We sell garden tools through dealers and want a robotic lawn mower with its charging base, for owners of family gardens who no longer want to mow. We will assemble it on our own lines.

1. Volume: 20,000 sets a year.
2. Work: lawns up to 1,200 m² inside a buried boundary wire. At least 90 % of the grass is passed over twice a week, running no more than 12 hours a day. Cut at least 210 mm wide.
3. Cutting height: at least 30 to 55 mm, set by hand without tools.
4. Ground and weather: slopes of 30 %, wet grass, rain to IPX4, years of sun.
5. Energy: use the pack we already buy (28 V, 3 Ah, seven cells in series, 146 x 70 x 45 mm, 0.9 kg) and its charger (29.4 V, 1.8 A). 45 minutes of mowing a charge at 110 W mean draw. It returns and recharges unaided within 2.5 hours.
6. Safety: EN 50636-2-107, including the foot probe. A STOP control works wherever it is pressed. The blades stand still within 3 s of STOP or of the mower being lifted. It notices what it runs into at full speed and turns away.
7. Size: mower no more than 500 mm wide and 320 mm high, to pass gates and shrubs. Docked, no more than 850 x 650 mm of ground. Mower and base together under 17 kg.
8. Service: the owner changes blades and battery with hand tools.
9. Cost: parts and assembly under €260 a set.

We have an assembly hall, toolroom, press shop, and plastics and rubber moulding. Regular suppliers do die casting, forging, extrusion, sheet metal, welding, turned and headed parts, springs, coating, motors and electronics.

The designer's answer:

**What the lawn asks of the drives**

I start with coverage. At 0.4 m/s and 240 mm of cut, 45 minutes sweep 0.4 x 0.24 x 2,700 = 259 m². With two hours of charging a cycle lasts 2.75 h, so half a week of 12-hour days holds about 15 cycles, or 3,900 m². That is 3.2 passes over 1,200 m². Random straight lines then miss about e^-3.2, or 4 %. So I need no positioning system, only a wire sensor in the nose, and that suits the cost limit.

Without its base I expect the mower to weigh about 13 kg, or 128 N. A 30 % slope takes 37 N and rolling in grass about 18 N, together 55 N. On two wheels of 105 mm radius that is 2.9 N m each. Four driven wheels would climb better, but two more gearmotors would eat too far into the cost limit. I drive the two rear wheels and let the nose run on casters. Each wheel gets a bought 42 mm brushless motor with a 100:1 planetary gearbox, 4.8 N m rated and 10 N m peak. If one wheel has to do all the work in a turn it needs 5.8 N m, still under the peak.

The rest of the path must carry 10 N m. The 3 mm pin across the 8 mm gearbox output sees 10 / 0.008 = 1,250 N, or 177 MPa in shear, which hardened or plain carbon steel stands. The 4 mm pin through the 10 mm end of the shaft sees 80 MPa, and presses the slot in the moulded hub with about 21 MPa, where moist PA6-GF30 stands some 100. The wheel hangs outside its two 6901 bearings: the tread's middle is 23 mm beyond the outer one, and the bearings are 14 mm apart. With the whole mower on one wheel the outer bearing takes 128 x 37 / 14 = 340 N, well inside its rating. The gearbox pin slides in a slot, so wheel thrust stays in the bearings.

**Where the disc can sit**

The disc lies between the axle and the casters, 190 mm ahead of the axle. Each caster sweeps 62 mm round its swivel, and the swivels are 211 mm from the disc's centre. The shield round the blades has a radius of 127 mm, which leaves about 22 mm. A 280 mm cut would bring shield and casters within 2 mm of each other, so 240 mm it is.

A rigid bar cuts well but hits stones and feet with all its inertia. I use three small blades that swing freely on a moulded disc. At 2,900 rpm each pulls with about 24 N (2.5 g at 103 mm). The 57 mm motor drives the disc directly: 0.25 N m x 304 rad/s = 76 W at the shaft, about 90 W from the pack. Some 15 W for the wheels and 5 W for the boards bring the draw to 110 W.

**A height dial that turns less than once**

The blades must rise and fall while the housing stays tight. A lever needs a slot, which is hard to seal; a knob needs only an O-ring on a round neck. A knob straight on a screw of 10 mm lead would need four turns for 40 mm, and no dial could show that. So a 72-tooth gear under the knob turns a 16-tooth pinion on the screw. Each 40° of knob gives half a screw turn and 5 mm, and the whole range takes 320°. The motor cup slides on two 8 mm rods 80 mm apart; one rod is also the gear's axle, which saves a bearing. The thread's slope of about 10° may creep under vibration, so a leaf spring clicks on flats of the screw's collar. A rubber bellows closes the gap between cup and tub.

**One dry box inside a loose shell**

A fixed body with motor-current sensing would notice a collision late. I hang the outer shell on four rubber posts and read its shift with a magnet over a Hall sensor. The posts give about 10 N/mm together, an estimate to be tested, so the 2 mm that count as a bump take about 20 N. The shell can go 10 mm back.

The dry box is a tub and an upper chassis, closed by twelve screws on a 5 mm sponge cord squeezed to 3.5 mm. Every sealed joint adds leak risk, so the shell, lids and handle stay outside it. The hand pocket and the knob's well drain through pipes in the tub.

At 20,000 a year moulds pay for nearly every housing, and draft, even walls and radii at the roots follow from that. The tub carries drives, casters and cutter, so it is PA6 with 30 % glass. Visible coloured parts are ASA for the sun. The cost limit decides the mower's largest piece: the shell is black PP with a 3.6 mm wall. At about 1.7 kg it saves some €2 to €3 against ASA, and PP takes knocks well. The base plate is glass-filled PP for the same reason. Metal stays where it wears or carries concentrated load: shafts, rods, blades, hub and contacts.

**Docking and stopping**

Contacts on the flank need exact sideways position. On the nose, driving forward makes the contact. Two nickel-plated brass plates, 46 mm wide, meet bronze leaves in the base's head, so about 18 mm of sideways error is allowed.

The STOP cap lies on the carrying handle, over two normally closed switches. Either one stops the mower after 1.5 mm of the cap's 4 mm, so a press at one end works too. Both caster stems drop 8 mm when the nose is lifted, and magnets report it. STOP or lift clears a latch outside the controller's program; a relay then brakes the blade motor on resistors.

Leads to the upper chassis have loops so that it can be lifted off. The blade motor's lead has slack for its travel, and the shell's charging lead has a plug under the nose.

**Assembly and service**

The tub takes guide, cup, screw, bridge and gear from above, and the bellows from below. Shield and hub follow from below, then the axle units from the sides, casters and boards. The upper chassis comes complete with panel, lids and handle, and closes the box. Knob, wheels, posts and shell follow, then disc and battery from below. The owner undoes one hex-socket screw for each blade and four screws for the battery.

**Check against the brief**

- Coverage: met by calculation, 95 % against 90 % even with the shorter run time below; 90 % needs 2.3 of its 3.1 passes, which leaves a quarter of the time for turns and the way home; real lawns to be tested. Cut 240 mm, at least 210 asked: met.
- Height 25 to 65 mm, 30 to 55 asked: met.
- Slope: torque met, 2.9 of 4.8 N m. Grip on wet grass: to be tested; the tyres have 10 mm spikes for it.
- IPX4 and years of sun: to be tested.
- Run time: missed by about 4 minutes. The label's 84 Wh give 46 minutes at 110 W, but seven cells at a mean of 3.6 V hold 75.6 Wh, or 41 minutes. The brief fixes both pack and draw, so I ask the buyer: will 41 minutes do, or may the pack's two strings of 1.5 Ah cells become 2 Ah ones of the same size, at a higher price? Those 4 Ah would hold 100.8 Wh, or 55 minutes.
- Recharge: 3 Ah / 1.8 A = 1.7 h plus the taper, about 2 h of the 2.5 h allowed: met by calculation. With 4 Ah, 45 minutes of mowing use 3.3 Ah (82.5 Wh / 25.2 V), which take about 2.1 h; run flat it would need about 2.5 h, so it must turn back after 45 minutes. Finding the contacts: to be tested.
- Blade stop: an estimated 1.7 s after STOP or a full lift, to be tested. If only one caster drops I wait 1.6 s, so that holes in the lawn don't stop the mower. That makes 3.3 s and misses the 3 s for a one-sided lift. The wait must come down to 0.5 s (0.5 + 1.7 = 2.2 s, which leaves room for a slower stop than I estimate), though holes will then stop the mower more often. Lifted by the tail alone, the casters stay loaded and report nothing; the electronics include no tilt sensor to catch that, so this case is missed. The main board needs one that clears the same latch. It must tell a raised tail from a 30 % slope; the angle and speed at which it trips have to be worked out and tested. The hardest case is a slow lift on a climb, where the tail rises 17° before the mower is even level; if that slips through, the rear needs a lift sensor of its own.
- STOP pressed anywhere: to be tested at the cap's ends and edges. At a long edge the cap moves the switches only about 1.8 mm before it meets the bar, and they need 1.5 mm. The tolerances have to be worked out; if they eat up the difference, the 0.7 mm gap over the switches must shrink.
- EN 50636-2-107 as a whole, and its foot probe: to be tested. The side skirt is 36 mm above the ground and about 95 mm outside the blades; the rear edge is 121 mm up but 244 mm behind them.
- Bump at full speed: to be tested. The 11 kg behind the shell carry 0.9 J at 0.4 m/s, and the posts take 0.5 J in 10 mm, so the wheels must brake the rest, and about 0.9 J of their motors' rotors too. Whether they can in the 8 mm left after the signal has to be calculated; if not, the shell needs more travel.
- Size: about 450 mm wide and 290 mm high (limits 500 and 320), docked about 770 x 570 mm (850 x 650): met.
- Mass: 15.2 kg of 17 kg with the base, by estimate: met, to be weighed.
- Service with hand tools: a 3 mm hex key for the blades, a screwdriver for the battery: met.
- Cost: not costed, so the €260 isn't shown. Parts and assembly must be priced before release.

The model that follows has none of these changes yet. Next:

1. Put both lift changes into the electronics and time the blades in every kind of lift. This holds up the release.
2. Get the buyer's answer on run time. This holds it up too.
3. Price parts and assembly against the €260. So does this.

design.py (build123d, millimetres) builds the pieces and their assembly, and ends with product, the parts list, where each made piece names the folder of its shop programs. Its other words: bodies: what moves as one, the first standing still; joins: how the copies of a body hold; joints: a tree, each at 0 in the pose drawn; stops: copies that meet at the end of a range; couples: gears, screws, belts and cables; followers: pushed along until they touch; springs: their two ends; cables: drawn only; order: each copy with the way it comes from, and how far; show: about six seconds of the product at work; slings: cloth or cord fast to two bodies; bends: pressed aside as the other moves; yearly: how many are made in a year; spec: the ratings, loads, sizes and flows of such a product; drives: what moves each axis; tools: tool points with their payload; unit: two parts of one bought reducer or screw. Part 1 of 4:

FILE: design.py
import functools
import math
from itertools import accumulate

from build123d import *


def both(*spots):
    """The spots on the right, then their mirror images on the left."""
    return [*spots, *((-x, *rest) for x, *rest in reversed(spots) if x)]


# The mower's sizes count from the ground line under its rear axle: x to its right, y forward.
DECK = 8  # the base's running surface above the floor
DRAFT = 1.0
WALL = 3.0
SHUT_OFF = 3.5  # the least lean of an edge at which a mould's halves shut on each other
INSIDE, OUTSIDE, ROOT_R = -1, 1, 0.8  # the two kinds of corner; walls meet in a radius of half their thickness, and ribs in ROOT_R
AXLE_Z = 105
O_SEAT_D, O_SEAT_H = 6.4, 0.75  # the recess for the 4 x 1 O-ring round each screw that passes the sealed wall
TRAVEL, CLEAR = 700, 600  # how far it backs off the base, and where its casters have left it

# Shell
SKIRT_Z, SHELL_WALL = 36, 3.6
SHELL_TOP = [  # side outlines (y, z) of the top surface at each x
    (0, [(-171, 100), (-168, 150), (-159, 202), (-131, 250), (-86, 282), (-20, 297), (45, 298), (120, 286), (200, 267), (280, 245), (360, 220), (440, 190), (510, 156)]),
    (60, [(-169, 100), (-166, 150), (-157, 200), (-128, 246), (-84, 276), (-20, 290), (45, 292), (120, 281), (200, 264), (280, 242), (360, 217), (440, 187), (510, 153)]),
    (105, [(-165, 100), (-162, 150), (-151, 197), (-122, 239), (-80, 266), (-20, 277), (45, 279), (120, 270), (200, 255), (280, 234), (360, 209), (440, 179), (510, 145)]),
    (150, [(-160, 100), (-157, 150), (-144, 192), (-116, 228), (-76, 247), (-20, 254), (45, 256), (120, 250), (200, 237), (280, 217), (360, 193), (440, 164), (510, 130)]),
    (185, [(-155, 100), (-150, 150), (-134, 186), (-106, 214), (-68, 226), (-20, 229), (45, 231), (120, 228), (200, 217), (280, 198), (360, 175), (440, 147), (510, 114)]),
    (212, [(-140, 100), (-135, 148), (-119, 178), (-94, 199), (-60, 206), (-20, 207), (45, 208), (120, 206), (200, 197), (280, 179), (360, 157), (440, 130), (510, 101)])]
FLANK_KINK = [(203, -200, 165), (203, -80, 165), (201, 30, 165), (192, 130, 161), (180, 240, 157), (167, 320, 147), (150, 395, 128), (133, 440, 112), (102, 470, 104), (53, 485, 102), (0, 489, 102)]
FLANK_SHOULDER = [(200, -197, 232), (198, -80, 232), (187, 30, 232), (171, 130, 230), (154, 225, 219), (139, 300, 205), (121, 370, 189), (104, 420, 174), (82, 448, 167), (45, 461, 167), (0, 465, 168)]
FLANK_BREAK = [(190, -190, 252), (188, -80, 252), (174, 30, 252), (155, 126, 254), (139, 220, 243), (124, 294, 229), (106, 363, 212), (90, 410, 197), (72, 436, 190), (39, 447, 190), (0, 450, 191)]
BUMPER_FOOT = [(150, 218, 20), (222, 272, 20), (223, 345, 20), (221, 410, 20), (205, 453, 20), (164, 478, 20), (92, 495, 20), (0, 501, 20)]
BUMPER_KINK = [(150, 222, 156), (219, 281, 114), (219, 345, 101), (217, 408, 88), (201, 450, 79), (161, 475, 74), (91, 492, 72), (0, 498, 72)]
BUMPER_EDGE = [(150, 283, 186), (210, 298, 165), (208, 350, 149), (203, 403, 131), (188, 440, 120), (153, 463, 117), (88, 481, 118), (0, 487, 119)]
BUMPER_ROOT = [(116, 300, 200), (128, 306, 194), (122, 345, 180), (112, 385, 168), (103, 412, 160), (88, 432, 157), (55, 446, 160), (0, 451, 162)]
BUMPER_CAP = [(30, 330, 215), (45, 332, 215), (44, 350, 215), (42, 365, 215), (39, 378, 215), (33, 387, 215), (20, 393, 215), (0, 395, 215)]
STEP = [(216, 20), (212, 96), (150, 127)]  # (x, z) of the step between arch and bumper
STEP_FROM, STEP_TO = 95, 305
ARCH_Y = -5
ARCH = [(146, 124), (180, 148), (211, 142), (224, 100)]  # (x, radius)
ARCH_OPENING = 108
CREST = [  # the opening's edge: x, y, z, the slope of the top there, and the depth of the lip
    (104, -166, 90, 88, 15), (104, -162, 150, 84, 15), (105, -151, 197, 67, 15), (106, -122, 238, 44, 16), (109, -80, 264, 22, 19), (116, -20, 272, 5, 22), (125, 47, 270, -2, 24),
    (153, 95, 251, -7, 20), (146, 160, 246, -11, 19), (130, 250, 235, -15, 18), (112, 320, 220, -17, 17), (92, 385, 203, -24, 16), (65, 444, 186, -35, 14)]
LIP_IN = 11
TAIL = [[(0, -175, 110), (42, -173.5, 110), (80, -169, 110), (103, -149, 110)], [(0, -172, 186), (42, -170, 186), (79, -165, 186), (103, -139, 186)],
        [(0, -159, 213), (42, -157, 213), (78, -151, 213), (103, -126, 213)], [(0, -141, 235), (42, -139, 235), (77, -134, 235), (104, -108, 235)]]
HEM = [(100, 121), (185, 133), (214, 148), (240, 156)]  # (x, z) of the rear lower edge
PLATE_W, PLATE_H, PLATE_T, PLATE_SCREW = 46, 17, 1, 17  # charging plates on the nose
PLATE_SEAT = Plane(origin=(104, 484.2, 92), x_dir=(1, -0.19, 0), z_dir=(0.19, 1, 0.25))
FRAME_T = 2.5

# Shell posts: x, y and the deck that each stands on. Each is a rubber spring of 2.6 N/mm in any level direction
FLOAT_BACK, FLOAT_AHEAD, FLOAT_TURN = 10, 6.3, 1.1  # how far the shell gives before it meets the chassis
DECK_REAR, DECK_FRONT = 172, 154
POSTS = both((123, -70, DECK_REAR), (119, 318, DECK_FRONT))
POST_SCREW, POST_H, POST_FOOT, POST_WAIST, SLEEVE_D = 21, 27, (28, 3), 16, 17
BEAD, BEAD_H, POST_BARB = 0.25, 3.7, 1.2  # the barb of each post snaps behind a bead in the mouth of its sleeve
BUMP_MAGNET = (126, -12, DECK_REAR + 4)

# Chassis
RIM = [(76, -140), (136, -104), (136, 350), (118, 392), (72, 428)]
RIM_Z, TUB_WALL, TUB_DRAFT, BELLY_Z, FLOOR_Z = 142, 3.5, 0.7, 71, 100
TUB_FLOOR = [(-146, 116), (-132, FLOOR_Z), (-34, FLOOR_Z), (-31, BELLY_Z), (36, BELLY_Z), (50, FLOOR_Z), (440, FLOOR_Z)]
RIM_SCREWS = both((35, -152), (148.5, -85), (148.5, 70), (148.5, 200), (148.5, 335), (45, 440.5))
EAR_Z, TONGUE_Z, CORD_OUT, CORD_D = RIM_Z + 7, RIM_Z + 3.5, 2.75, 5
UPPER_DECK = [(-160, DECK_REAR), (200, DECK_REAR), (260, DECK_FRONT), (450, DECK_FRONT)]
SPINE_TOP = [(-135, 232.5), (15, 249), (135, 246), (175, 239), (320, 210), (440, 182)]
SPINE = [  # at each station: foot (x, y), flank's edge (x, y, z), top edge (x, y, z)
    ((0, -137), (0, -130, 222), (0, -127.5, 233)), ((38, -135), (36, -128, 222), (35, -125.5, 233)), ((68, -131), (63, -124, 222), (61, -121.5, 234)), ((97, -109), (89, -103, 224), (86, -101, 236)),
    ((100, 15), (93, 15, 238), (86, 15, 249)), ((116, 92), (108, 92, 232), (84, 92, 247)), ((130, 130), (124, 124, 224), (82, 137, 246)), ((124, 184), (116, 178, 223), (79, 194, 235)),
    ((112, 236), (105, 230, 206), (76, 242, 226)), ((111, 242), (104, 236, 213), (75.5, 249, 224.5)), ((100, 296), (92, 292, 195), (72, 302, 214)), ((99, 302), (91, 298, 201), (71.5, 309, 212.5)),
    ((85, 354), (77, 351, 185), (66, 357, 201)), ((84, 360), (76, 357, 190), (65.5, 364, 199.5)), ((57, 425), (54, 422, 175), (51, 420, 187)), ((0, 429), (0, 427, 175), (0, 424, 186))]
TILES = (7, 9, 11)  # the stations at which the flank's three tiles begin
LID_RIB = [(72.5, 178), (68.3, 250), (60.8, 330)]  # just inside the front lid's edge
SCOOP = [(126, 262), (156, 220), (173, 220), (212, 262)]  # (y, z)
HAND_AT, HAND_W, HAND_L, HAND_Z = (0, 104), 104, 122, 214
KNOB_AT = (0, 242)
WELL_AT, WELL_W, WELL_L, WELL_Z = (0, 239), 106, 112, 211
POINTER = both((0, 285), (3.5, 290))
RAIN = both((9, 135))
BAY_AT, BAY_W, BAY_L, BAY_Z = (0, -83), 172, 75, 149.2
BAY_SCREWS = both((98, -108), (98, -58))
BATTERY, BATTERY_X, BATTERY_Z, COVER_Z = (146, 70, 45), -10, BAY_Z - 47, FLOOR_Z - 2
DRAINS, DRAIN_GAP = [(32, 112, HAND_Z), (-42, 283, WELL_Z)], 2.8  # the two pockets drain through standpipes of the tub, sealed by sponge washers
VENT_AT = (-118, -12, DECK_REAR - WALL / 2)
BATTERY_GROMMET, STOP_GROMMET, GROMMET_HOLES = (71, -95, BAY_Z + TUB_WALL / 2), (68, 85.5, 245.5), (20, 12)  # each hole passes its lead's plug
CHARGE_AT, SOCKET_HOLE, LEAD_PAIR = (0, 372, FLOOR_Z), 16.2, 1.5  # the M12 socket for the shell's lead

# Lids, handle and STOP
CROWN = [(-135, 269), (-60, 282), (20, 286.5), (98, 283), (160, 275), (260, 259), (345, 238), (435, 208)]  # (y, z) along the middle
CROWN_DROP, LID_WALL = 9, 2.5  # the drop is taken 90 from the middle
REAR_LID = [[(0, -126, 228), (34, -124, 228), (59, -120, 228), (84, -100, 228), (84, 40, 228)], [(0, -125.5, 244), (34, -123.5, 244), (59, -119.5, 244), (83.5, -99.5, 246), (82.5, 40, 259)],
            [(0, -103, 290), (29, -102, 290), (49, -99, 290), (60, -83, 290), (62, 40, 290)]]
REAR_LIP = [[(0, -124, 236), (28, -122.5, 236), (52, -119, 236), (54, -95, 236)], [(0, -123, 261), (28, -121.5, 261), (51, -118, 261), (52, -95, 268)], [(0, -101, 270), (26, -100, 270), (46, -98, 270), (47, -93, 270)]]
FRONT_LID = [[(81, 140, 180), (75, 250, 180), (68, 320, 180), (58, 400, 180)], [(79, 140, 254), (73.5, 250, 233), (67, 320, 217), (57.5, 400, 197)], [(61, 140, 284), (58.5, 250, 265), (55, 320, 251), (50, 400, 229)]]
HOOD = [(150, 32, 287), (222, 17, 264)]  # y, half width and top of the front lid's finger hood
HANDLE = [[(83, 14, 238), (82, 92, 238), (79, 168, 238)], [(82.5, 17, 258), (81.5, 92, 256), (78, 165, 251)], [(61, 25, 290), (60, 92, 290), (56, 155, 284)]]
HANDLE_IN, BAR_Y, BAR_W = 55, 98, 37
HANDLE_SCREWS = both((65, 52), (64, 130))
WINDOWS = [both((HANDLE_IN, 41, 8), (HANDLE_IN, BAR_Y - BAR_W / 2, 3)), both((HANDLE_IN, BAR_Y + BAR_W / 2, 3), (HANDLE_IN, 146, 4), (HANDLE_IN - 9, 146, 4.5), (HANDLE_IN - 9, 190, 3))]  # x, y and radius
FOOT_NOTCH = [(132.5, 236), (134, 249.3), (162, 244.3), (162.5, 236)]  # (y, z)
NOSE = [[(46, 306, 178), (46.5, 381, 178), (61, 381, 178), (49, 423, 178), (0, 427, 178)], [(45, 355, 250), (45, 382.5, 250), (50, 382.5, 250), (37, 390, 250), (0, 391, 250)]]
NOSE_SCREWS = both((28, 385))
REAR_HINGE, FRONT_HINGE = (45, 27, 279.5), (46, 360, 221)  # the cheek's x, and the pin's y and z
LUG_T, LUG_GAP, HINGE_KNURL = 4, 0.7, (-7, -4.8)  # an O-ring squeezed in each gap holds the rear lid where it is left
HINGE_PIN = [(0, -12), (1.2, -12), (1.5, -11.5), (1.5, 0), (2.75, 0), (2.75, 0.8), (2.3, 1.3), (0, 1.3)]
REAR_OPEN, FRONT_OPEN = 104, 85
REAR_CATCHES, FRONT_CATCHES = both((26.5, -106, 245)), both((62, 180, 240))  # tops of the magnets
STOP_TRAVEL, STOP_PINS, BAR_Z, STOP_SEAT_Z, STOP_SPRING_Z = 4, both((36, BAR_Y)), 268, 270.5, 284
STOP_KEEPERS, KEEPER_Z = [(0, BAR_Y + s * 10.5) for s in (1, -1)], 273  # two pins without springs, whose washers hold down the cap's long edges
CAP_END = Plane(origin=(43, BAR_Y, 287), z_dir=(0.5, 0.09, 1))  # the slope at each end of the cap
STOP_SPRING = dict(outer=9.6, wire=0.7, length=STOP_SPRING_Z - STOP_SEAT_Z)
GRIP_Z, GRIP_SCREWS = 258, both((8, BAR_Y))  # the grip's underside
# Either switch stops the mower, and opens 1.5 down. Pressed at an end or an edge, the cap rocks about the far washer
SWITCHES, SWITCH_CASE, SWITCH_OUT, SWITCH_GAP = both((20, BAR_Y, GRIP_Z + LID_WALL)), (5.4, 13.3, 10.1), 3.7, 0.7
SWITCH_OFFSET = 4.6  # from the plunger to the middle of its case

# Control panel
PANEL = [(0, -118), (33, -116.5), (58, -113), (78.5, -97), (78.5, 13)]
PANEL_Z, PANEL_WALL, PANEL_LIFT = 259.5, 2.5, 1.2
PLATEAU = [(0, -95), (26, -94), (47, -92), (63, -84), (64, 9)]
BATTERY_FOAM, PANEL_FOAM, HATCH_FOAM, HATCH_SEAL = 3, 1.8, 2, (48, 27)  # closed-cell gaskets, each squeezed by a third
PANEL_SCREWS = both((70, -94), (70, 2))
HATCH_AT, HATCH_W, HATCH_L, HATCH_SCREW = (0, -11), 68, 29, 27.5
LCD_AT, LCD_W, LCD_L, LCD_LAP = (2, -54), 52, 26, 3  # the film laps over the glass and seals it
KEYS, KEY_D, SWITCH_H = [(2 + 16.2 * (k - 1.5), -79) for k in range(4)], 12.4, 5
ROCKER_AT, USB_AT, FILM_T = (-43, -60), (41, -66), 0.3
DISPLAY_Z, DISPLAY_HOLES = 244, [(-30, -36), (52, -37), (50, -80), (-39, -79)]
DISPLAY_BOARD = [(-35, -31), (57, -31), (57, -84), (46, -90), (-44, -90), (-44, -74), (-31, -73), (-31, -46), (-35, -44)]

# Drive wheels
WHEEL_X, WHEEL_R, TREAD_R, SPIKES, SPIKE_ROWS, SPOKES = 165, 105, 95, 24, (11, 33), 5
WHEEL_W = 43.5
TYRE_SEAT = [(92.3, 0), (91.8, 41), (87.5, 41), (87.4, WHEEL_W)]
HOOK_R, HOOK_Z, HOOK_W = 66.5, 9, 8  # the edge that the cover's hooks catch, and their width there
SPIKE_SEAT = 2.7  # half the angle of the facet under a spike; the two rows are staggered
WHEEL_TURN, SPIKE_TURN = (52, 7), -7
AXLE_X, AXLE_SCREWS, GEAR_SCREWS = 136, both((22, -22), (22, 22)), both((12.7, -12.7), (12.7, 12.7))
FLANGE, AXLE_SEAL, AXLE_BOSS, HOUSING_L, BEARING_SEAT = 58, 46, 13, 38.5, 23.92
BEARING_AT, BEARING_W, SHOULDER_AT, HUB_FROM, HUB_TO = (11, 25), 6, 39.5, 41.5, 56.5
DRIVE_PIN_AT, DRIVE_SLOT, WHEEL_PIN_AT, WHEEL_PIN_HOLE = 7, (3.06, 9), 45, 3.98  # the slot's width and its floor
GEAR_L, MOTOR_L, GEAR_RATIO = 52, 72, 100
SHAFT = [(8, 3), (8, BEARING_AT[0] - 0.3), (7.2, BEARING_AT[0]), (6.005, BEARING_AT[0]), (6.005, SHOULDER_AT - 0.8), (5.8, SHOULDER_AT), (5, SHOULDER_AT), (5, HUB_TO - 3), (4, HUB_TO - 2.5), (4, 68.5), (3.2, 69.3)]
CLIP_AT = BEARING_AT[1] + BEARING_W

# Cutter; the heights of what rises and falls with the blades count from them
CUT, CUT_LOW, CUT_HIGH, LEAD = 45, 25, 65, 10
DISC_AT, DISC_R, BLADE_R, BLADES = (0, 190), 103, 95, (90, 210, 330)
BLADE_L, BLADE_W, BLADE_T, BLADE_TIP, BLADE_HOLE, BEVEL = 35, 18, 0.6, 24.7, 6.3, 20
INSERT_HOLE = 5.6  # of an M4 heat-set insert
HUB_SCREW_R, MOTOR_SCREWS = 14, both((14, -14), (14, 14))
CUP_R, CUP_FOOT, CUP_TOP, NUT_H, NUT_W, SCREW_D = 37, 27, 123, 18, 28, 20
THREAD_ROOT, GROOVE_W, TOOTH_Z, TOOTH_ARC = 8.3, (3.2, 5.6), CUP_TOP - NUT_H / 2, 90  # right-handed; the groove's width at root and crest
DOME_R, DOME_Z, GUIDE_TOP, GUIDE_SCREW_R, GUIDE_SCREWS = 64, 110, 185, 56, range(0, 360, 60)
GUIDE_Z = DOME_Z + TUB_WALL
LIFT_FOOT, COLLAR_Z, COLLAR_R, JOURNAL_D = GUIDE_Z + 3.5, CUT_HIGH + CUP_TOP, 17, 19
# The knob's gear turns the lift screw's pinion, so that the whole range lies within one turn of the dial, a click and a tick to each 5 mm
MODULE, PINION_TEETH, KNOB_TEETH, BACKLASH, GEAR_Z = 1, 16, 72, 0.2, (199, 205)
REACH = KNOB_AT[1] - DISC_AT[1]
LIFT_TURN = -2 * math.degrees(math.asin(MODULE * (PINION_TEETH + KNOB_TEETH) / 4 / REACH))  # cup and guide stand turned by this, with the screw on their y
CLICKS = round((CUT_HIGH - CUT) / (LEAD / 2))  # to either side of the middle
CLICK_ANGLE = 180 * PINION_TEETH / KNOB_TEETH
# The cup runs on two rods beside the screw, and its weight keeps their play shut; the left rod is also the axle of the knob's gear
RODS = both((-REACH * math.sin(math.radians(LIFT_TURN)), REACH * math.cos(math.radians(LIFT_TURN))))
ROD_D, ROD_L, ROD_SEAT, EYE_BORE, EYE_L = 8, 90, 7.95, 8.1, 28
BRIDGE_Z, BRIDGE_T, BRIDGE_SCREWS = COLLAR_Z + 3.5, 3, both((43.5, 11.5))
DETENT_SCREWS = [(0, REACH + 30), (0, REACH + 38)]
DETENT_Z = GUIDE_Z + 12
DETENT = dict(legs=[23, 61.3], bends=[90], thick=0.8, width=12, radius=3.2)
DETENT_HOLES = (4.5, 12.5)
SHIELD_Z, HUB_Z, DISC_Z = CUP_FOOT - 4, 12, 1.2
BLADE_THREAD = (DISC_Z + 1.4, DISC_Z + 8)  # a DIN 76 relief lies between it and the shoulder
BELLOWS_T, BELLOWS_SQUEEZED = 1.5, 1.25
BLADE_SCREW_HEAD = [(0, -2.4), (3.5, -2.4), (4.5, -1.4), (4.5, 0), (3, 0), (3, DISC_Z)]
HUB = [(7, HUB_Z - 3), (7, HUB_Z), (19.5, HUB_Z), (20, HUB_Z + 0.5), (20, HUB_Z + 6), (9, HUB_Z + 6), (9, CUP_FOOT - 1.5), (8.5, CUP_FOOT - 1)]
BLADE_MOTOR_Z, BLADE_MOTOR_L = CUP_FOOT + 3, 76
ROTOR_END = HUB_Z - 2.5 - BLADE_MOTOR_Z
NECK_D, NECK_Z, STALK_D, STALK_FLAT = 14, WELL_Z - 2, 11, 4  # the O-ring lies on the neck; one flat on the stalk clocks the knob
KNOB_Z, KNOB_H, DIAL_R, INDEX_T = WELL_Z + 2, 18, 41, 0.5
INDEX_GAP = 2.5  # the plate lies on the flat of the well's floor, clear of its round corner

# Casters
BUSH_SEAT, CASTER_PIN_HOLE = 11.95, 5.94
CASTERS, CASTER_R, CASTER_W, TRAIL, DROP, TOWER_Z = both((95, 378)), 40, 24, 22, 8, 122
FORK_TOP, CROWN_Z, LEG_X = FLOOR_Z - 2, 2 * CASTER_R + 4, CASTER_W / 2 + 2
CASTER_HUB, CASTER_BORE, CASTER_WEB = 2 * LEG_X + 0.2, 6.3, 2.5
STEM_TOP, STEM_D = TOWER_Z + 2 + DROP, 7.9
AXLE_L = 2 * LEG_X + 8.3
CASTER_AXLE = [(0, -AXLE_L - 3), (2.7, -AXLE_L - 3), (3, -AXLE_L - 2.7), (3, 0), (5, 0), (5, 1.5), (4.6, 2), (0, 2)]

# Boards: centre and underside, size, holes
BOARD_T = 1.6
MAIN_AT, MAIN_SIZE, MAIN_HOLES = (0, 5, 161), (180, 150), both((55, -68), (80, 68))
LOOP_AT, LOOP_SIZE, LOOP_HOLES = (0, 404, 118), (124, 28), both((40, 0))
HALL_SIZE, HALL_HOLES = (32, 16), both((12, 0))
HALLS = [*both((CASTERS[0][0], CASTERS[0][1] - 16.5, STEM_TOP + 1, 0)), (BUMP_MAGNET[0] - 4, BUMP_MAGNET[1], 160, -90)]  # lift right and left (18 mT, reversed after 6 mm of drop), bump
BASE_BOARD_SIZE, BASE_BOARD_HOLES = (110, 54), both((50, -22), (50, 22))
MAIN_PLUGS = {"left motor": (-52, 66), "blade motor": (0, 66), "right motor": (52, 66), "loop": (-82, 48), "left lift": (-82, 32), "rain": (-82, 18), "display": (0, -68),
              "charge": (82, 48), "right lift": (82, 32), "stop": (82, 16), "bump": (82, 0), "battery": (79, -52), "switch": (79, -28)}
DISPLAY_PLUGS, LOOP_PLUG, HALL_PLUG = {"main": (-2, -63), "radio": (40, -44)}, (-24, 0), (0, -4.6)
BASE_PLUGS = {"supply": (47.5, 0), "loop": (-47.5, 0), "contacts": (0, -19.5), "lamp": (0, 19.5)}

# Charging base
LAMP_AT, BASE_JACK, BASE_TERMINALS, COVER_CUP = (0, 518, 110), (-78, 100), [(78, 86), (78, 110)], 23
BASE, BASE_DRAFT = [(283, -141), (283, 150), (275, 390), (257, 562), (225, 592)], 2
BASE_TOP = [(-150, -4.5), (-60, 0), (600, 0)]
SILL_Z, SILL_FROM, BAY_EDGE = 27, 25, [(241, 0), (241, 128), (229, 140), (229, 380), (195, 440), (195, 522)]
FRONT_Y, FRONT_Z, SCOOP_R, BASE_WALL = 518, 62, 30, 3.5
TOWERS, TOWER_W = [(73, 118, 112), (302, 108, 108)], 39  # y, length and top
TRACK, GROOVES = (108, 231), range(-135, 130, 10)
PEG_HOLES = both((255, -77, -1), (228, 470, SILL_Z))
WIRE_CLIPS = (-122, -56, 120, 300)
HEAD = [(160, FRONT_Z), (127, 139)]  # (x, z)
HEAD_Y, COVE_Y, HEAD_BACK, HEAD_BOLTS, HEAD_SCREWS = 510, 518, 558, both((115, 544)), both((136, 78), (112, 127))
BASE_BOARD_AT, CONTACT_Z, CONTACT_W, CONTACT_T = (0, 534, 100), 99, 10, 0.8
CONTACT = dict(legs=[17, 65, 8], bends=[25.8, -70], thick=CONTACT_T, width=CONTACT_W, radius=3)  # it gives until the nose meets the head
CONTACT_X, CONTACT_HOLES, SLEEVE_HOLE = 30, (4.5, 12.5), 4.9
COVER_GAP, COVER_SPIGOT, HEAD_DRAIN = 2.1, 8, (0, 544)  # a 3 mm sponge cord fills the gap round the cover's spigot


# ---------------------------------------------------------------- forms that many pieces use
def lean(height, degrees=DRAFT):
    """How far a drafted wall moves over that height."""
    return height * math.tan(math.radians(degrees))


def polar(radius, degrees, centre=(0, 0)):
    return centre[0] + radius * math.cos(math.radians(degrees)), centre[1] + radius * math.sin(math.radians(degrees))


def pair(solid):
    return [solid, solid.mirror(Plane.YZ)]


def polygon(points, plane=Plane.XY, radius=0):
    face = Face(Wire.make_polygon([plane.from_local_coords((*p, 0)) for p in points]))
    return face.fillet_2d(radius, face.vertices()) if radius else face


def rounded(body, kind, radius, where=lambda box: True, least=40):
    """The body with its INSIDE or OUTSIDE corners of least degrees and more rounded; where picks them by their boxes."""
    body, sides, chosen = body.solid(), {}, []
    for face in body.faces():
        for edge in face.edges():
            sides.setdefault(edge, []).append((edge, face))
    for (edge, face), (_, other) in (two for edge, two in sides.items() if len(two) == 2 and where(edge.bounding_box())):
        a, b = face.normal_at(edge @ 0.5), other.normal_at(edge @ 0.5)
        if a.get_angle(b) > least and kind * a.cross(b).dot(edge % 0.5) > 0:
            chosen.append(edge)
    return body.fillet(radius, chosen)


def level_at(*heights):
    """Picks the level corners at those heights."""
    return lambda box: box.size.Z < 0.01 and any(abs(box.min.Z - z) < 0.01 for z in heights)


def turned(profile, at=(0, 0, 0)):
    """An outline of (radius, z) revolved about the upright through at."""
    return Solid.revolve(polygon(profile, Plane.XZ), 360, Axis.Z).translate((*at, 0)[:3])


def peg(at, d, z0, z1, draft=DRAFT):
    """A round stub or core pin, d across at z0, that narrows toward z1."""
    return turned([(0, z0), (d / 2, z0), (d / 2 - lean(abs(z1 - z0), draft), z1), (0, z1)], at[:2])


def pad(at, w, l, z0, z1, r=1.0, draft=DRAFT):
    """A block with round corners, w by l at z0, that narrows toward z1."""
    less = lean(abs(z1 - z0), draft)
    faces = [polygon(both((w / 2 - k, -l / 2 + k), (w / 2 - k, l / 2 - k)), Plane(origin=(*at[:2], z)), r and max(r - k, 0.3)) for z, k in ((z0, 0), (z1, less))]
    return Solid.make_loft([f.outer_wire() for f in faces], True)


def block(x0, x1, y0, y1, z0, z1):
    return Solid.make_box(x1 - x0, y1 - y0, z1 - z0, Plane(origin=(x0, y0, z0)))


def across(outline, x0, x1):
    """An outline of (y, z) extruded from x0 to x1."""
    return Solid.extrude(polygon(outline, Plane.YZ.offset(x0)), (x1 - x0, 0, 0))


def lengthwise(outline, y0, y1):
    """An outline of (x, z) extruded from y0 to y1."""
    return Solid.extrude(polygon(outline, Plane.XZ.offset(-y0)), (0, y1 - y0, 0))


def rod(start, way, d, length):
    return Solid.make_cylinder(d / 2, length, Plane(origin=start, z_dir=way))


def sunk(net, depth, closed=True):
    """A net of points, each moved in by depth, square to the facets round it."""
    def moved(i, j):
        row, n = net[i], len(net[i])
        alongs = [row[k % n] - row[(k - 1) % n] for k in (j, j + 1) if closed or 0 < k < n]
        ups = [net[k][j] - net[k - 1][j] for k in (i, i + 1) if 0 < k < len(net)]
        normals = [a.cross(u).normalized() for a in alongs for u in ups]
        mean = sum(normals, Vector()).normalized()
        return row[j] - mean * (depth * len(normals) / sum(mean.dot(m) for m in normals))
    return [[moved(i, j) for j in range(len(row))] for i, row in enumerate(net)] if depth else net


def toward(p, q, step):
    """A step from p toward q that stays short of halfway."""
    return p + (q - p).normalized() * min(step, 0.45 * (q - p).length)


def blended(net, blends, inset, wire):
    """A solid through the rings of a net, straight from each to the next. blends: {ring: width} rounds those creases."""
    bands, last = [], wire(net[0])
    for k, ring in enumerate(net[1:], 1):
        if k in blends:
            width = max(blends[k] - 0.5 * inset, 0.8)
            low, high = ([toward(p, q, width) for p, q in zip(ring, other)] for other in (net[k - 1], net[k + 1]))
            turn = [wire(low), wire([(a + b) / 4 + p / 2 for a, b, p in zip(low, high, ring)]), wire(high)]
            bands += [[last, turn[0]], turn]
        else:
            bands.append([last, wire(ring)])
        last = bands[-1][-1]
    return Solid(Shell([Face(bands[0][0]), *(f for band in bands for f in Shell.make_loft(band, len(band) == 2).faces()), Face(last)]))


def faceted(rings, corners, inset=0, ease=0, blends={}):
    """A body through sloping rings, each given by its right half from the rear to the front; the first and last are level.
    Rings are splines between their corners, which ease rounds. inset moves all side faces in."""
    given = [[Vector(p) for p in both(*ring)] for ring in rings]
    net, count = sunk(given, inset), len(given[0])
    for k, other in ((0, 1), (-1, -2)):
        net[k] = [p + (q - p) * ((given[k][0].Z - p.Z) / (q.Z - p.Z)) for p, q in zip(net[k], net[other])]
    marks = [k for k, (_, j) in enumerate(both(*((p[0], j) for j, p in enumerate(rings[0])))) if j in corners]
    spans = [[k % count for k in range(a, b + 1)] for a, b in zip(marks, [*marks[1:], marks[0] + count])]
    steps = [[0, *accumulate((given[1][b] - given[1][a]).length for a, b in zip(span, span[1:]))] for span in spans]
    cut = ease and max(ease - 0.6 * inset, 0.8)

    def wire(ring):
        runs = [[ring[k] for k in span] for span in spans]
        runs = [[toward(r[0], r[1], cut), *r[1:-1], toward(r[-1], r[-2], cut)] for r in runs]
        sides = [Edge.make_spline(r, parameters=s) if len(r) > 2 else Edge.make_line(*r) for r, s in zip(runs, steps)]
        turns = [[Edge.make_bezier(a @ 1, ring[span[-1]], b @ 0)] if cut else [] for a, b, span in zip(sides, [*sides[1:], sides[0]], spans)]
        return Wire([e for side, turn in zip(sides, turns) for e in (side, *turn)])
    return blended(net, blends, inset, wire)


def level(ring, z, wider=0):
    """A ring laid level at z."""
    flat = [Vector(x, y, z) for x, y, *_ in both(*ring)]
    return [tuple(p) if x else (0, p.Y, z) for p, (x, *_) in zip([Vector(p.X, p.Y, z) for p in sunk([flat, [p + Vector(0, 0, 1) for p in flat]], -wider)[0]], ring)]


def beyond(low, high, rise):
    """The ring that lies rise above high, on the way from low through it."""
    return [tuple(b + (b - a) * rise / (q[2] - p[2]) for a, b in zip(p, q)) for p, q in zip(low, high)]


def height(line, y):
    """The z of a line of (y, z) at y."""
    (a, p), (b, q) = next(span for span in zip(line, line[1:]) if y <= span[1][0])
    return p + (q - p) * (y - a) / (b - a)


def moved_down(line, depth):
    return [(p.X, p.Z) for p in sunk([[Vector(u, k, z) for u, z in line] for k in (0, 1)], depth, closed=False)[0]]


def under(line, depth=0, reach=320):
    """All that lies more than depth below a line of (y, z)."""
    line = moved_down(line, depth)
    return across([*line, (line[-1][0], -40), (line[0][0], -40)], -reach, reach)


def pilot(at, d, z0, z1):
    """A cored hole for a thread-forming screw of diameter d, from its mouth at z0, with a lead-in."""
    r, way = 0.4 * d, math.copysign(1, z1 - z0)
    return turned([(0, z0 - way), (r + 0.4, z0 - way), (r + 0.4, z0), (r, z0 + 0.5 * way), (r - lean(abs(z1 - z0), 0.5), z1), (0, z1)], at[:2])


def bore(at, d, z0, z1):
    return rod((*at[:2], z0), (0, 0, 1), d, z1 - z0)


def o_ring_seat(at, z0, z1):
    return bore(at, O_SEAT_D, min(z0, z1), max(z0, z1))


def rib(a, b, z0, z1, thick=2.0):
    """A rib from a to b that thins toward z1."""
    return pad((0, 0), math.dist(a, b), thick, z0, z1, 0, 0.6).rotate(Axis.Z, math.degrees(math.atan2(b[1] - a[1], b[0] - a[0]))).translate(((a[0] + b[0]) / 2, (a[1] + b[1]) / 2, 0))


def gusset(r0, r1, z0, z1):
    """A radial rib that reaches r1 at its foot."""
    return rib((r0, 0), (r1, 0), z0, z1, 1.8 + 2 * lean(z1 - z0, 0.6)) & lengthwise([(r0 - 1, z0), (r1, z0), (r1 - 1, z0 + 4), (r0 - 1, z1)], -3, 3)


def around(solid, count):
    return [solid.rotate(Axis.Z, 360 * k / count) for k in range(count)]


def gear(teeth, z0, z1, turn):
    """Involute teeth of 20 degrees; the first points along turn."""
    pitch, press = MODULE * teeth / 2, math.radians(20)
    base, root, tip = pitch * math.cos(press), pitch - 1.25 * MODULE, pitch + MODULE
    roll = lambda r: math.sqrt(max((r / base) ** 2 - 1, 0))
    half = lambda r: math.degrees((math.pi * MODULE - BACKLASH) / (4 * pitch) + math.tan(press) - press - roll(r) + math.atan(roll(r)))
    radii = [max(root, base) + (tip - max(root, base)) * (k / 4) ** 1.5 for k in range(5)]
    arc = lambda r, a, b: Edge.make_three_point_arc(*(polar(r, v) for v in (a, (a + b) / 2, b)))
    tooth = [arc(tip, -half(tip), half(tip)), arc(root, half(root), 360 / teeth - half(root))]
    for side in (1, -1):
        tooth.append(Edge.make_spline([Vector(polar(r, side * half(r))) for r in radii]))
        if root < base:
            tooth.append(Edge.make_line(*(polar(r, side * half(base)) for r in (root, base))))
    outline = Wire([edge.rotate(Axis.Z, turn + 360 * k / teeth) for k in range(teeth) for edge in tooth])
    return Solid.extrude(Face(outline).translate((0, 0, z0)), (0, 0, z1 - z0))


def nut_ribs(at, flats, z0, z1):
    """Two ribs that keep a nut from turning."""
    return [rib((at[0] + side * (flats / 2 + 1), at[1] - flats / 2), (at[0] + side * (flats / 2 + 1), at[1] + flats / 2), z0, z1, 1.6) for side in (1, -1)]


def spots(at, holes, turn=0):
    """Where the holes of a piece lie, that stands there and is turned so."""
    return [tuple(Vector(*hole).rotate(Axis.Z, turn) + Vector(*at[:2]))[:2] for hole in holes]


def strip(legs, bends, thick, width, radius):
    """A bent strip that starts at the origin along +x; legs are its flats, bends the angles up between them."""
    at, way, pieces = Vector(), Vector(1, 0, 0), []
    for leg, angle in zip(legs, [*bends, 0]):
        up = way.rotate(Axis.Y, -90)
        pieces.append(Solid.make_box(leg, width, thick, Plane(origin=at - Vector(0, width / 2, 0), x_dir=way, z_dir=up)))
        at += way * leg
        if angle:
            centre = at + up * (radius + thick if angle > 0 else -radius)
            axis = Axis(centre, (0, -math.copysign(1, angle), 0))
            pieces.append(Solid.revolve(Face.make_rect(width, thick, Plane(origin=at + up * thick / 2, x_dir=(0, 1, 0), z_dir=way)), abs(angle), axis))
            at, way = centre + (at - centre).rotate(Axis.Y, -angle), way.rotate(Axis.Y, -angle)
    return pieces


# ---------------------------------------------------------------- shell
@functools.cache
def shell_body(inset):
    """The closed outer form of the shell, or what lies inset inside it."""
    net = sunk([[Vector(x, y, z) for y, z in row] for x, row in [(-x, r) for x, r in SHELL_TOP[:0:-1]] + SHELL_TOP], -inset, closed=False)
    steps = [0, *accumulate(math.dist(a, b) for a, b in zip(SHELL_TOP[2][1], SHELL_TOP[2][1][1:]))]
    wires = []
    for row, x in zip(net, [*(-x for x, _ in SHELL_TOP[:0:-1]), *(x for x, _ in SHELL_TOP)]):
        slid = [Vector(x, p.Y, p.Z) + (Vector(0, p.Y - y, p.Z - z) * ((p.X - x) ** 2 / ((p.Y - y) ** 2 + (p.Z - z) ** 2)) if inset else Vector()) for p, (y, z) in zip(row, dict(SHELL_TOP)[abs(x)])]
        feet = [slid[-1], (x, slid[-1].Y, 10), (x, slid[0].Y, 10), slid[0]]
        wires.append(Wire([Edge.make_spline(slid, parameters=steps), *(Edge.make_line(a, b) for a, b in zip(feet, feet[1:]))]))
    flank = faceted([level(FLANK_KINK, 15, 4), FLANK_KINK, FLANK_SHOULDER, FLANK_BREAK, level(FLANK_BREAK, 320, -8)], {0}, inset, blends={2: 9})
    bumper = faceted([BUMPER_FOOT, BUMPER_KINK, BUMPER_EDGE, BUMPER_ROOT, BUMPER_CAP], {0, 1}, inset, ease=6, blends={2: 5})
    with BuildPart() as body:
        add(Solid.make_loft(wires))
        add(flank, mode=Mode.INTERSECT)
        add(bumper)
        add(lengthwise(both(*moved_down(STEP, -inset)), STEP_FROM, STEP_TO))
        add(pair(arch(inset)))
    return body.part


def arch_outline(x, y, radius, foot, splay=2):
    legs = lean(AXLE_Z - foot, splay)
    a, b = (Vector(x, *polar(radius, angle, (y, AXLE_Z))) for angle in (splay, 180 - splay))
    feet = [b, (x, b.Y - legs, foot), (x, a.Y + legs, foot), a]
    return Wire([Edge.make_three_point_arc(a, (x, y, AXLE_Z + radius), b), *(Edge.make_line(p, q) for p, q in zip(feet, feet[1:]))])


def arch(inset):
    rows = sunk([[Vector(x, y, r) for x, r in ARCH] for y in (0, 1)], inset, closed=False)[0]
    return blended([[p] for p in rows], {1: 9, 2: 4}, inset, lambda ring: arch_outline(ring[0].X, ARCH_Y, ring[0].Z, 25))


def trough(wider, deeper):
    """What the opening takes out of the shell; its flanks are the polished lip."""
    wires = []
    for k, (x, y, z, slope, depth) in enumerate(CREST):
        plane = Plane(origin=(0, y + wider * (k == len(CREST) - 1), z), x_dir=(1, 0, 0), z_dir=(0, *polar(-1, slope)))
        outline = both((x + wider - LIP_IN * (depth + deeper) / depth, -depth - deeper), (x + wider + LIP_IN * 8 / depth, 8), (x + wider + LIP_IN * 8 / depth + 1, 45))
        wires.append(polygon(outline, plane).outer_wire())
    return [Solid.make_loft(wires[:7]), Solid.make_loft(wires[6:8]), Solid.make_loft(wires[7:])]


def tail(inset):
    """The rear centre panel and what lies just ahead of it."""
    wires = []
    for k, (row, tilt) in enumerate(zip(TAIL, (1, 1.05, 1.2, 1.3))):
        face = [Vector(x, y + inset * tilt * (1.4 if abs(x) > 90 else 1.1 if abs(x) > 70 else 1), z + 0.3 * inset * (k == 3)) for x, y, z in [*((-x, y, z) for x, y, z in row[:0:-1]), *row]]
        back = [face[-1], *(Vector(p.X, row[-1][1] + 8 + inset, p.Z) for p in (face[-1], face[0])), face[0]]
        wires.append(Wire([Edge.make_line(*face[:2]), Edge.make_spline(face[1:-1]), Edge.make_line(*face[-2:]), *(Edge.make_line(a, b) for a, b in zip(back, back[1:]))]))
    return Solid(Shell([Face(wires[0]), *Shell.make_loft(wires[:2], True).faces(), *Shell.make_loft(wires[1:]).faces(), Face(wires[-1])]))


def under_hem(rise):
    """All that lies below the shell's lower edge and in its wheel openings."""
    hem = lengthwise(both((240, -5), *((x, z + rise) for x, z in HEM[::-1])), -230, -40)
    opening = Solid.extrude(Face(arch_outline(205, 0, ARCH_OPENING + rise, 0, SHUT_OFF)), (40, 0, 0))  # the opening's legs splay by the mould's shut-off angle
    return [block(-300, 300, -260, 560, -10, SKIRT_Z + rise), hem, *pair(opening)]


def plate_seats():
    mirrored = lambda v: Vector(-v.X, v.Y, v.Z)
    return [PLATE_SEAT, Plane(origin=mirrored(PLATE_SEAT.origin), x_dir=-mirrored(PLATE_SEAT.x_dir), z_dir=mirrored(PLATE_SEAT.z_dir))]


def make_shell():
    with BuildPart() as room:
        add(shell_body(SHELL_WALL))
        add(trough(SHELL_WALL + 0.8, 0), mode=Mode.SUBTRACT)
        add(tail(SHELL_WALL))
        add([seat * pad((0, 0), 50, 68, -SHELL_WALL, 6, 3, 0) for seat in plate_seats()], mode=Mode.SUBTRACT)  # flats for the plates' nuts
        # Sleeves for the four posts and the bump magnet
        beaded = [(0, BEAD_H), (-BEAD, BEAD_H - BEAD), (-BEAD, 1.8), (0.7, 0)]
        sleeves = [((x, y, z + POST_H), SLEEVE_D / 2, beaded) for x, y, z in POSTS] + [((*BUMP_MAGNET[:2], BUMP_MAGNET[2] - 1.5), 4, [(0, 0)])]
        add([turned([*((r + u, z) for u, z in mouth), (r + 2, 0), (r + 2 + lean(110, 0.55), 110), (r - lean(110, 0.55), 110)], at) for at, r, mouth in sleeves], mode=Mode.SUBTRACT)
    with BuildPart() as shell:
        add(shell_body(0))
        add(trough(0, 6), mode=Mode.SUBTRACT)
        add(tail(0))
        add(room.part, mode=Mode.SUBTRACT)
        for cutter in under_hem(0):
            add(cutter, mode=Mode.SUBTRACT)
        add([seat * tool for seat in plate_seats() for tool in (pad((0, 0), PLATE_W + 22, PLATE_H + 22, 1.6, 0, 11.5, 78), *(bore(at, 3.4, -8, 1) for at in both((PLATE_SCREW, 0))))], mode=Mode.SUBTRACT)
    return shell.part


# ---------------------------------------------------------------- chassis
def rim_body(z0, out0, z1, out1):
    """The chassis' outline from z0 to z1, so far outside the tub's wall at each."""
    return faceted([level(RIM, z0, out0), level(RIM, z1, out1)], range(len(RIM)), ease=12)


@functools.cache
def tub_body(inset):
    top = RIM_Z + (12 if inset else -1)
    with BuildPart() as body:
        add(rim_body(50, -inset - lean(RIM_Z - 50, TUB_DRAFT), top, -inset + lean(top - RIM_Z, TUB_DRAFT)))
        add(under(TUB_FLOOR, -inset), mode=Mode.SUBTRACT)
        add(peg(DISC_AT, 2 * (DOME_R + inset), FLOOR_Z - 5, DOME_Z + inset, 3), mode=Mode.SUBTRACT)
    return body.part


def battery_bay(wider):
    return pad(BAY_AT, BAY_W + 2 * wider, BAY_L + 2 * wider, FLOOR_Z + (1 if wider else -1), BAY_Z + wider, 4 + wider)


def tub_room():
    """The inside of the tub, with a radius all round its floor and at the roots of its floor ribs and caster towers."""
    inside = FLOOR_Z + TUB_WALL
    room = rounded(tub_body(TUB_WALL) - battery_bay(TUB_WALL), OUTSIDE, TUB_WALL / 2, lambda box: box.max.Z < inside + 0.5)
    ribs = [rib((-134, y), (134, y), inside - 1, inside + 9, 2.4) for y in (100, 285, 330)]
    ribs += [rib((x, y0), (x, y1), inside - 1, inside + 8, 2.4) for x, y0, y1 in both((100, 100, 330), (35, 285, 330))]
    room = room.cut(*ribs, *(peg(at, 19, inside - 1, TOWER_Z) for at in CASTERS))
    return rounded(room, OUTSIDE, ROOT_R, lambda box: box.min.Y > 90 and box.min.Z < inside + 2 and box.max.Z < inside + 10)


def axle_planes():
    return [Plane(origin=(side * AXLE_X, 0, AXLE_Z), x_dir=(0, side, 0), z_dir=(side, 0, 0)) for side in (1, -1)]


def guide_screws():
    return [polar(GUIDE_SCREW_R, a + LIFT_TURN, DISC_AT) for a in GUIDE_SCREWS]


def standpipe(at, d):
    """A drain's pipe, or its bore, d across at the top."""
    top = at[2] - WALL - DRAIN_GAP
    return peg(at, d + 2 * lean(top - FLOOR_Z, 0.6), FLOOR_Z, top, 0.6)

def make_tub():
    inside = FLOOR_Z + TUB_WALL
    pillars = [(at, BAY_Z if at[1] < 0 else FLOOR_Z, MAIN_AT[2]) for at in spots(MAIN_AT, MAIN_HOLES)]
    pillars += [(at, FLOOR_Z, LOOP_AT[2]) for at in spots(LOOP_AT, LOOP_HOLES)] + [(at, FLOOR_Z, hall[2]) for hall in HALLS[:2] for at in spots(hall, HALL_HOLES)]
    with BuildPart() as tub:
        # Body and rim with the cord's groove, and the bosses of the twelve screws. The dome's corner stays square, for it centres the clamp ring
        add(rounded(tub_body(0) + rim_body(RIM_Z - 3.5, 8.5, RIM_Z + 6, 8.3), INSIDE, TUB_WALL / 2, level_at(FLOOR_Z, RIM_Z - 3.5)))
        add([solid for at in RIM_SCREWS for solid in (peg(at, 10, RIM_Z - 3.5, EAR_Z), peg(at, 10, RIM_Z - 3.5, RIM_Z - 10))])
        add(rounded(rim_body(RIM_Z, 5.25, RIM_Z + 8, 5.45) - rim_body(RIM_Z - 1, 0.25, RIM_Z + 9, 0), OUTSIDE, 1.5, level_at(RIM_Z)), mode=Mode.SUBTRACT)
        add([plane * solid for plane in axle_planes() for solid in (pad((0, 0), FLANGE + 2, FLANGE + 2, -2, 0, 8, 3), *(peg(at, 8.7, -1, AXLE_BOSS, 0.6) for at in AXLE_SCREWS))])
        add(battery_bay(TUB_WALL))
        add(tub_room(), mode=Mode.SUBTRACT)
        add(rounded(battery_bay(0), OUTSIDE, TUB_WALL / 2, level_at(BAY_Z)), mode=Mode.SUBTRACT)
        # Ribs and pillars for the boards, bosses for the battery cover, and the standpipes
        add([rib((x - 9, edge), (x + 9, edge), inside - 1, MAIN_AT[2], 2.8) for x, edge in both(*((x, MAIN_AT[1] + MAIN_SIZE[1] / 2 - 1.5) for x in (0, 58)))])  # these bear the board at the motors' plugs
        add(pair(rib((85, 31), (134, 31), BELLY_Z + TUB_WALL - 1, MAIN_AT[2], 3.4) & lengthwise([(80, 60), (140, 60), (140, 126), (92, 162), (80, 162)], 20, 40)))  # and these at the sensors' plugs
        add([peg(at, 7 + 2 * lean(top - foot, 2), foot + 1, top, 2) for at, foot, top in pillars])
        add([peg(at, 9.5, FLOOR_Z + 1, FLOOR_Z + 16) for at in BAY_SCREWS] + [standpipe(at, 17.5) for at in DRAINS])
        # Holes
        add([peg(at, 3 + 2 * lean(top - foot, 1.5), foot - 1, top - 12.5, 1.5) for at, foot, top in pillars if top - foot > 17], mode=Mode.SUBTRACT)
        add([pilot(at, 2.9, top, top - 10.5) for at, _, top in pillars] + [pilot(at, 3.9, EAR_Z, RIM_Z - 8) for at in RIM_SCREWS] + [pilot(at, 3.9, FLOOR_Z, FLOOR_Z + 13.5) for at in BAY_SCREWS], mode=Mode.SUBTRACT)
        add([bore(at, BUSH_SEAT, FLOOR_Z - 1, TOWER_Z + 1) for at in CASTERS] + [bore(at, d, at[2] - 4, at[2] + 4) for at, d in ((BATTERY_GROMMET, GROMMET_HOLES[0]), (CHARGE_AT, SOCKET_HOLE))], mode=Mode.SUBTRACT)
        add([tool for at in DRAINS for tool in (standpipe(at, 12), peg(at, 14, at[2] - WALL - DRAIN_GAP + 0.5, at[2] - WALL - DRAIN_GAP - 1, 45))], mode=Mode.SUBTRACT)
        add([peg(DISC_AT, 2 * CUP_R + 3, GUIDE_Z + 1, DOME_Z - 1), *(bore(at, 4.4, DOME_Z - 1, GUIDE_Z + 1) for at in guide_screws())], mode=Mode.SUBTRACT)
        add([plane * tool for plane in axle_planes() for tool in (peg((0, 0), 43.4, 1, -8), *(pilot(at, 3.9, AXLE_BOSS, -1) for at in AXLE_SCREWS))], mode=Mode.SUBTRACT)
    return tub.part


@functools.cache
def upper_body(inset, radius=0):
    """The closed outer form of the upper chassis, or what lies inset inside it; radius rounds the edges of its deck and spine."""
    foot, edge, top = [(x, y, DECK_FRONT - 7) for (x, y), _, _ in SPINE], [s[1] for s in SPINE], [s[2] for s in SPINE]
    over = beyond(edge, top, 2.5)
    spine = faceted([foot, edge, over, level(over, 270, -3)], range(2, len(SPINE) - 1), inset)
    low = EAR_Z - 16 * bool(inset)
    deck, spine = rim_body(low, 4.3 - inset + lean(EAR_Z - low, 2), 180, 4.3 - inset - lean(180 - EAR_Z, 2)) & under(UPPER_DECK, inset), spine & under(SPINE_TOP, inset)
    if radius:
        deck = rounded(deck, OUTSIDE, radius, lambda box: box.min.Z > RIM_Z)
        spine = rounded(spine, OUTSIDE, radius, lambda box: box.min.Z > DECK_FRONT and (box.center().Y < 0 or box.min.Y > SPINE[-3][0][1]), 55)
    with BuildPart() as body:
        add([deck, spine])
        add(pad(WELL_AT, WELL_W + 2 * inset + 0.4, WELL_L + 2 * inset + 0.4, 260, WELL_Z - inset, 9 + inset), mode=Mode.SUBTRACT)
        add(pad(HAND_AT, HAND_W + 2 * inset, HAND_L + 2 * inset, 260, HAND_Z - inset, 10 + inset, 4), mode=Mode.SUBTRACT)
        scoop = across(moved_down(SCOOP, inset), 50, 150) - lengthwise([(0, 200), (76 - inset, 200), (66 - inset, 270), (0, 270)], 100, 240)
        add(pair(scoop), mode=Mode.SUBTRACT)
    return body.part


def tile_strip(station):
    """The raised strip along the lower edge of a flank tile."""
    (a, b), (c, d) = ([Vector(p) for p in SPINE[k][1:]] for k in (station, station + 1))
    uphill = (b - a + d - c).normalized()
    plane = Plane(origin=(a + c) / 2 + uphill * 5.5, x_dir=c - a, z_dir=(c - a).cross(uphill))
    half = (c - a).length / 2 - 3
    faces = [polygon(both((half - less, less - 4), (half - less, 4 - less)), plane, 2).translate((0, 0, rise)) for less, rise in ((0, -2), (0.4, 2))]
    return Solid.make_loft([face.outer_wire() for face in faces], True)


def lid_rib():
    sections = [polygon([(x - 1.3, z - 1.5), (x + 1.3, z - 1.5), (x + 0.9, z + rise), (x - 0.9, z + rise)], Plane.XZ.offset(-y)) for x, y, z, rise in
                [*((x, y, height(SPINE_TOP, y), 3.5) for x, y in LID_RIB), (LID_RIB[-1][0] - 0.7, LID_RIB[-1][1] + 6, height(SPINE_TOP, LID_RIB[-1][1] + 6), -0.3)]]
    return Solid.make_loft([face.outer_wire() for face in sections], True)


def seat_z(at):
    """The top of the flat pad that the chassis offers to a screwed part there."""
    return round(height(SPINE_TOP, at[1]) + 1.2, 1)


def sealed_screws():
    return PANEL_SCREWS + HANDLE_SCREWS + NOSE_SCREWS


def post_screws():
    return [(x, y + way * POST_SCREW, z) for x, y, z in POSTS for way in (1, -1)]


def make_upper_chassis():
    hall = spots(HALLS[2], HALL_HOLES, HALLS[2][3])
    through = HANDLE_SCREWS + NOSE_SCREWS
    with BuildPart() as upper:
        add(rounded(upper_body(0), INSIDE, WALL / 2, lambda box: box.min.Z > EAR_Z + 1))
        add([solid for detail in (*map(tile_strip, TILES), lid_rib()) for solid in pair(detail)])
        add(rim_body(TONGUE_Z, 4.1, EAR_Z + 1, 4.2) - rim_body(TONGUE_Z - 1, -2, EAR_Z + 2, -2))
        add((pad(WELL_AT, WELL_W + 6.2, WELL_L + 6.2, WELL_Z - 1, 262, 12) & under(SPINE_TOP[3:], -8).translate((0, -2, 0.4))) - pad(WELL_AT, WELL_W + 0.5, WELL_L + 0.5, 264, 190, 9))
        with BuildSketch(Plane.XY.offset(EAR_Z)):
            with Locations(*RIM_SCREWS):
                Circle(10)
        extrude(amount=3, taper=2)
        add(rounded(upper_body(WALL, WALL / 2), OUTSIDE, WALL / 2, lambda box: box.min.Z > WELL_Z - 1 and max(-box.min.X, box.max.X) < WELL_W / 2 + 2 * WALL), mode=Mode.SUBTRACT)
        # Seats for the panel, handle, nose block and magnets, and bosses for posts, knob and bump sensor
        add([peg(at, 8.2, seat_z(at), seat_z(at) - 14) for at in PANEL_SCREWS])
        add([peg(at, 9, seat_z(at) - 6.5, seat_z(at)) for at in through])
        add([peg(at, 8.4, at[2] - 4.4, at[2]) for at in FRONT_CATCHES])
        add([peg(at, 7, at[2] - 1, at[2] - 11) for at in post_screws()] + [peg(at, 7, DECK_REAR - 1, HALLS[2][2] + BOARD_T) for at in hall])
        add([peg(KNOB_AT, 17.6, WELL_Z - 1, WELL_Z + 5), peg(KNOB_AT, 20.5, WELL_Z - 1, GEAR_Z[1] + 0.5), *(r for at in RAIN for r in nut_ribs(at, 5.5, HAND_Z - 1, HAND_Z - WALL - 1.6))])
        add(Solid.extrude(polygon(POINTER, Plane.XY.offset(WELL_Z - 1)), (0, 0, 2)))
        add([turned([(0, z - 1), (4.6, z - 1), (4.4, z - 12), (3.4, z - 16), (0, z - 16)], (x, y)) for x, y, z in DRAINS])
        # Holes
        add([peg(at, 5.4, at[2] - 17, at[2] + 1, 0.55) for at in DRAINS] + [bore(VENT_AT, 9, VENT_AT[2] - 3, VENT_AT[2] + 3)], mode=Mode.SUBTRACT)
        add([o_ring_seat(at, seat_z(at) - O_SEAT_H, seat_z(at) + 1) for at in sealed_screws()], mode=Mode.SUBTRACT)
        add([pilot(at, 2.9, seat_z(at), seat_z(at) - 11.5) for at in PANEL_SCREWS] + [pilot(at, 2.9, at[2], at[2] - 9) for at in post_screws()], mode=Mode.SUBTRACT)
        add([pilot(at, 2.9, HALLS[2][2] + BOARD_T, DECK_REAR - 1.5) for at in hall], mode=Mode.SUBTRACT)
        add([bore(at, 4.4, EAR_Z - 1, EAR_Z + 4) for at in RIM_SCREWS] + [bore(at, 4.4, seat_z(at) - 8, seat_z(at) + 1) for at in through], mode=Mode.SUBTRACT)
        add([bore(at, 5.15, at[2] - 2, at[2] + 1) for at in FRONT_CATCHES] + [bore(at, 3.2, HAND_Z - 4, HAND_Z + 1) for at in RAIN], mode=Mode.SUBTRACT)
        neck = [(0, 200), (8, 200), (8, GEAR_Z[1] + 0.5), (NECK_D / 2 + 0.15, GEAR_Z[1] + 2), (NECK_D / 2 + 0.15, NECK_Z + 2.6), (STALK_D / 2 + 1.1, NECK_Z + 2.6), (STALK_D / 2 + 0.3, NECK_Z + 3.6), (STALK_D / 2 + 0.35, 220), (0, 220)]
        add([turned(neck, KNOB_AT), bore(STOP_GROMMET, GROMMET_HOLES[1], 238, 252), pad((0, -45), 124, 102, 255, 228, 8)], mode=Mode.SUBTRACT)
    return upper.part


def make_cord():
    path = polygon(both(*(p[:2] for p in level(RIM, 0, CORD_OUT))), radius=29).outer_wire()
    return Solid.sweep(Face(Wire.make_circle(CORD_D / 2, Plane(origin=path @ 0, z_dir=path % 0))), path)


def make_battery_cover():
    with BuildPart() as cover:
        add(pad((0, 0), 212, BAY_L + 18, -3, 0, 18))
        add(pad((0, 0), 212, BAY_L + 18, -3, -18, 18) - pad((0, 0), 207, BAY_L + 13, -19, -3, 15.5))  # this rim keeps the gasket squeezed between the screws
        add([peg(at, 8, -1, FLOOR_Z - COVER_Z) for at in spots((0, -BAY_AT[1]), BAY_SCREWS)])
        add(pad((BATTERY_X, 0), BATTERY[0] + 4.4, BATTERY[1] + 4.4, -1, 11, 10, 0.6) - pad((BATTERY_X, 0), BATTERY[0] + 0.6, BATTERY[1] + 0.6, 12, -2, 8.2, 0.6))
        add([rib((BATTERY_X + x, -BATTERY[1] / 2 - 1), (BATTERY_X + x, BATTERY[1] / 2 + 1), -1, BATTERY_Z - COVER_Z) for x in (-54, -18, 18, 54)])
        add([bore(at, 4.4, -4, 4) for at in spots((0, -BAY_AT[1]), BAY_SCREWS)], mode=Mode.SUBTRACT)
    return rounded(cover.part, INSIDE, WALL / 2, level_at(-3))


def make_battery_gasket():
    with BuildPart() as gasket:
        with BuildSketch():
            RectangleRounded(BAY_W + 12, BAY_L + 12, 8)
            RectangleRounded(BAY_W, BAY_L, 4, mode=Mode.SUBTRACT)
        extrude(amount=BATTERY_FOAM)
    return gasket.part


# ---------------------------------------------------------------- lids, handle and STOP
@functools.cache
def crown(depth):
    """All that lies more than depth under the crowned surface that lids, handle and nose block share."""
    wires = []
    for y, z in CROWN:
        corners = [(-90, y, z - depth - CROWN_DROP), (-90, y, 150), (90, y, 150), (90, y, z - depth - CROWN_DROP)]
        wires.append(Wire([Edge.make_three_point_arc(corners[-1], (0, y, z - depth), corners[0]), *(Edge.make_line(a, b) for a, b in zip(corners, corners[1:]))]))
    return Solid.make_loft(wires)


def crown_z(at):
    return height(CROWN, at[1]) - CROWN_DROP * (at[0] / 90) ** 2


def crowned(body, depth, radius):
    """The body cut off at the crown, with that edge rounded."""
    body = (body & crown(depth)).solid()
    top = max((f for f in body.faces() if f.normal_at().Z > 0.8), key=lambda f: f.area)
    return body.fillet(radius, top.edges()) if radius > 0 else body


def capped(rings, top=310):
    return [*rings, level(rings[-1], top, -1)]


def rear_lid_body(inset):
    return crowned(faceted(REAR_LID, {2, 3, 4}, inset, ease=5), inset, 2.5 - inset) + faceted(REAR_LIP, {2, 3}, inset)


def rear_lid_edge():
    """What lies under and ahead of the rear lid's edge."""
    return across([(-160, 200), *((y, height(SPINE_TOP, y) + 0.8) for y in (-160, 8)), (8.4, 255), (14.8, 255.2), (20.3, 278), (20.3 + lean(22, SHUT_OFF), 300), (60, 300), (60, 200)], -100, 100)


def catch_post(at, top):
    """A post whose steel screw meets the magnet."""
    return peg(at, 4.8 + 2 * lean(top - at[2]), top, at[2] + 1.8)


def rear_lug():
    x, y, z = REAR_HINGE
    return across([(y - 22, 283), (y - 8, z - 5.5), (y + 1.5, z - 3.6), (y + 3.6, z - 1.5), (y + 3.5, z + 1.5), (y + 1.5, z + 3.5), (y - 8, z + 3.9)], x - LUG_GAP - LUG_T, x - LUG_GAP)
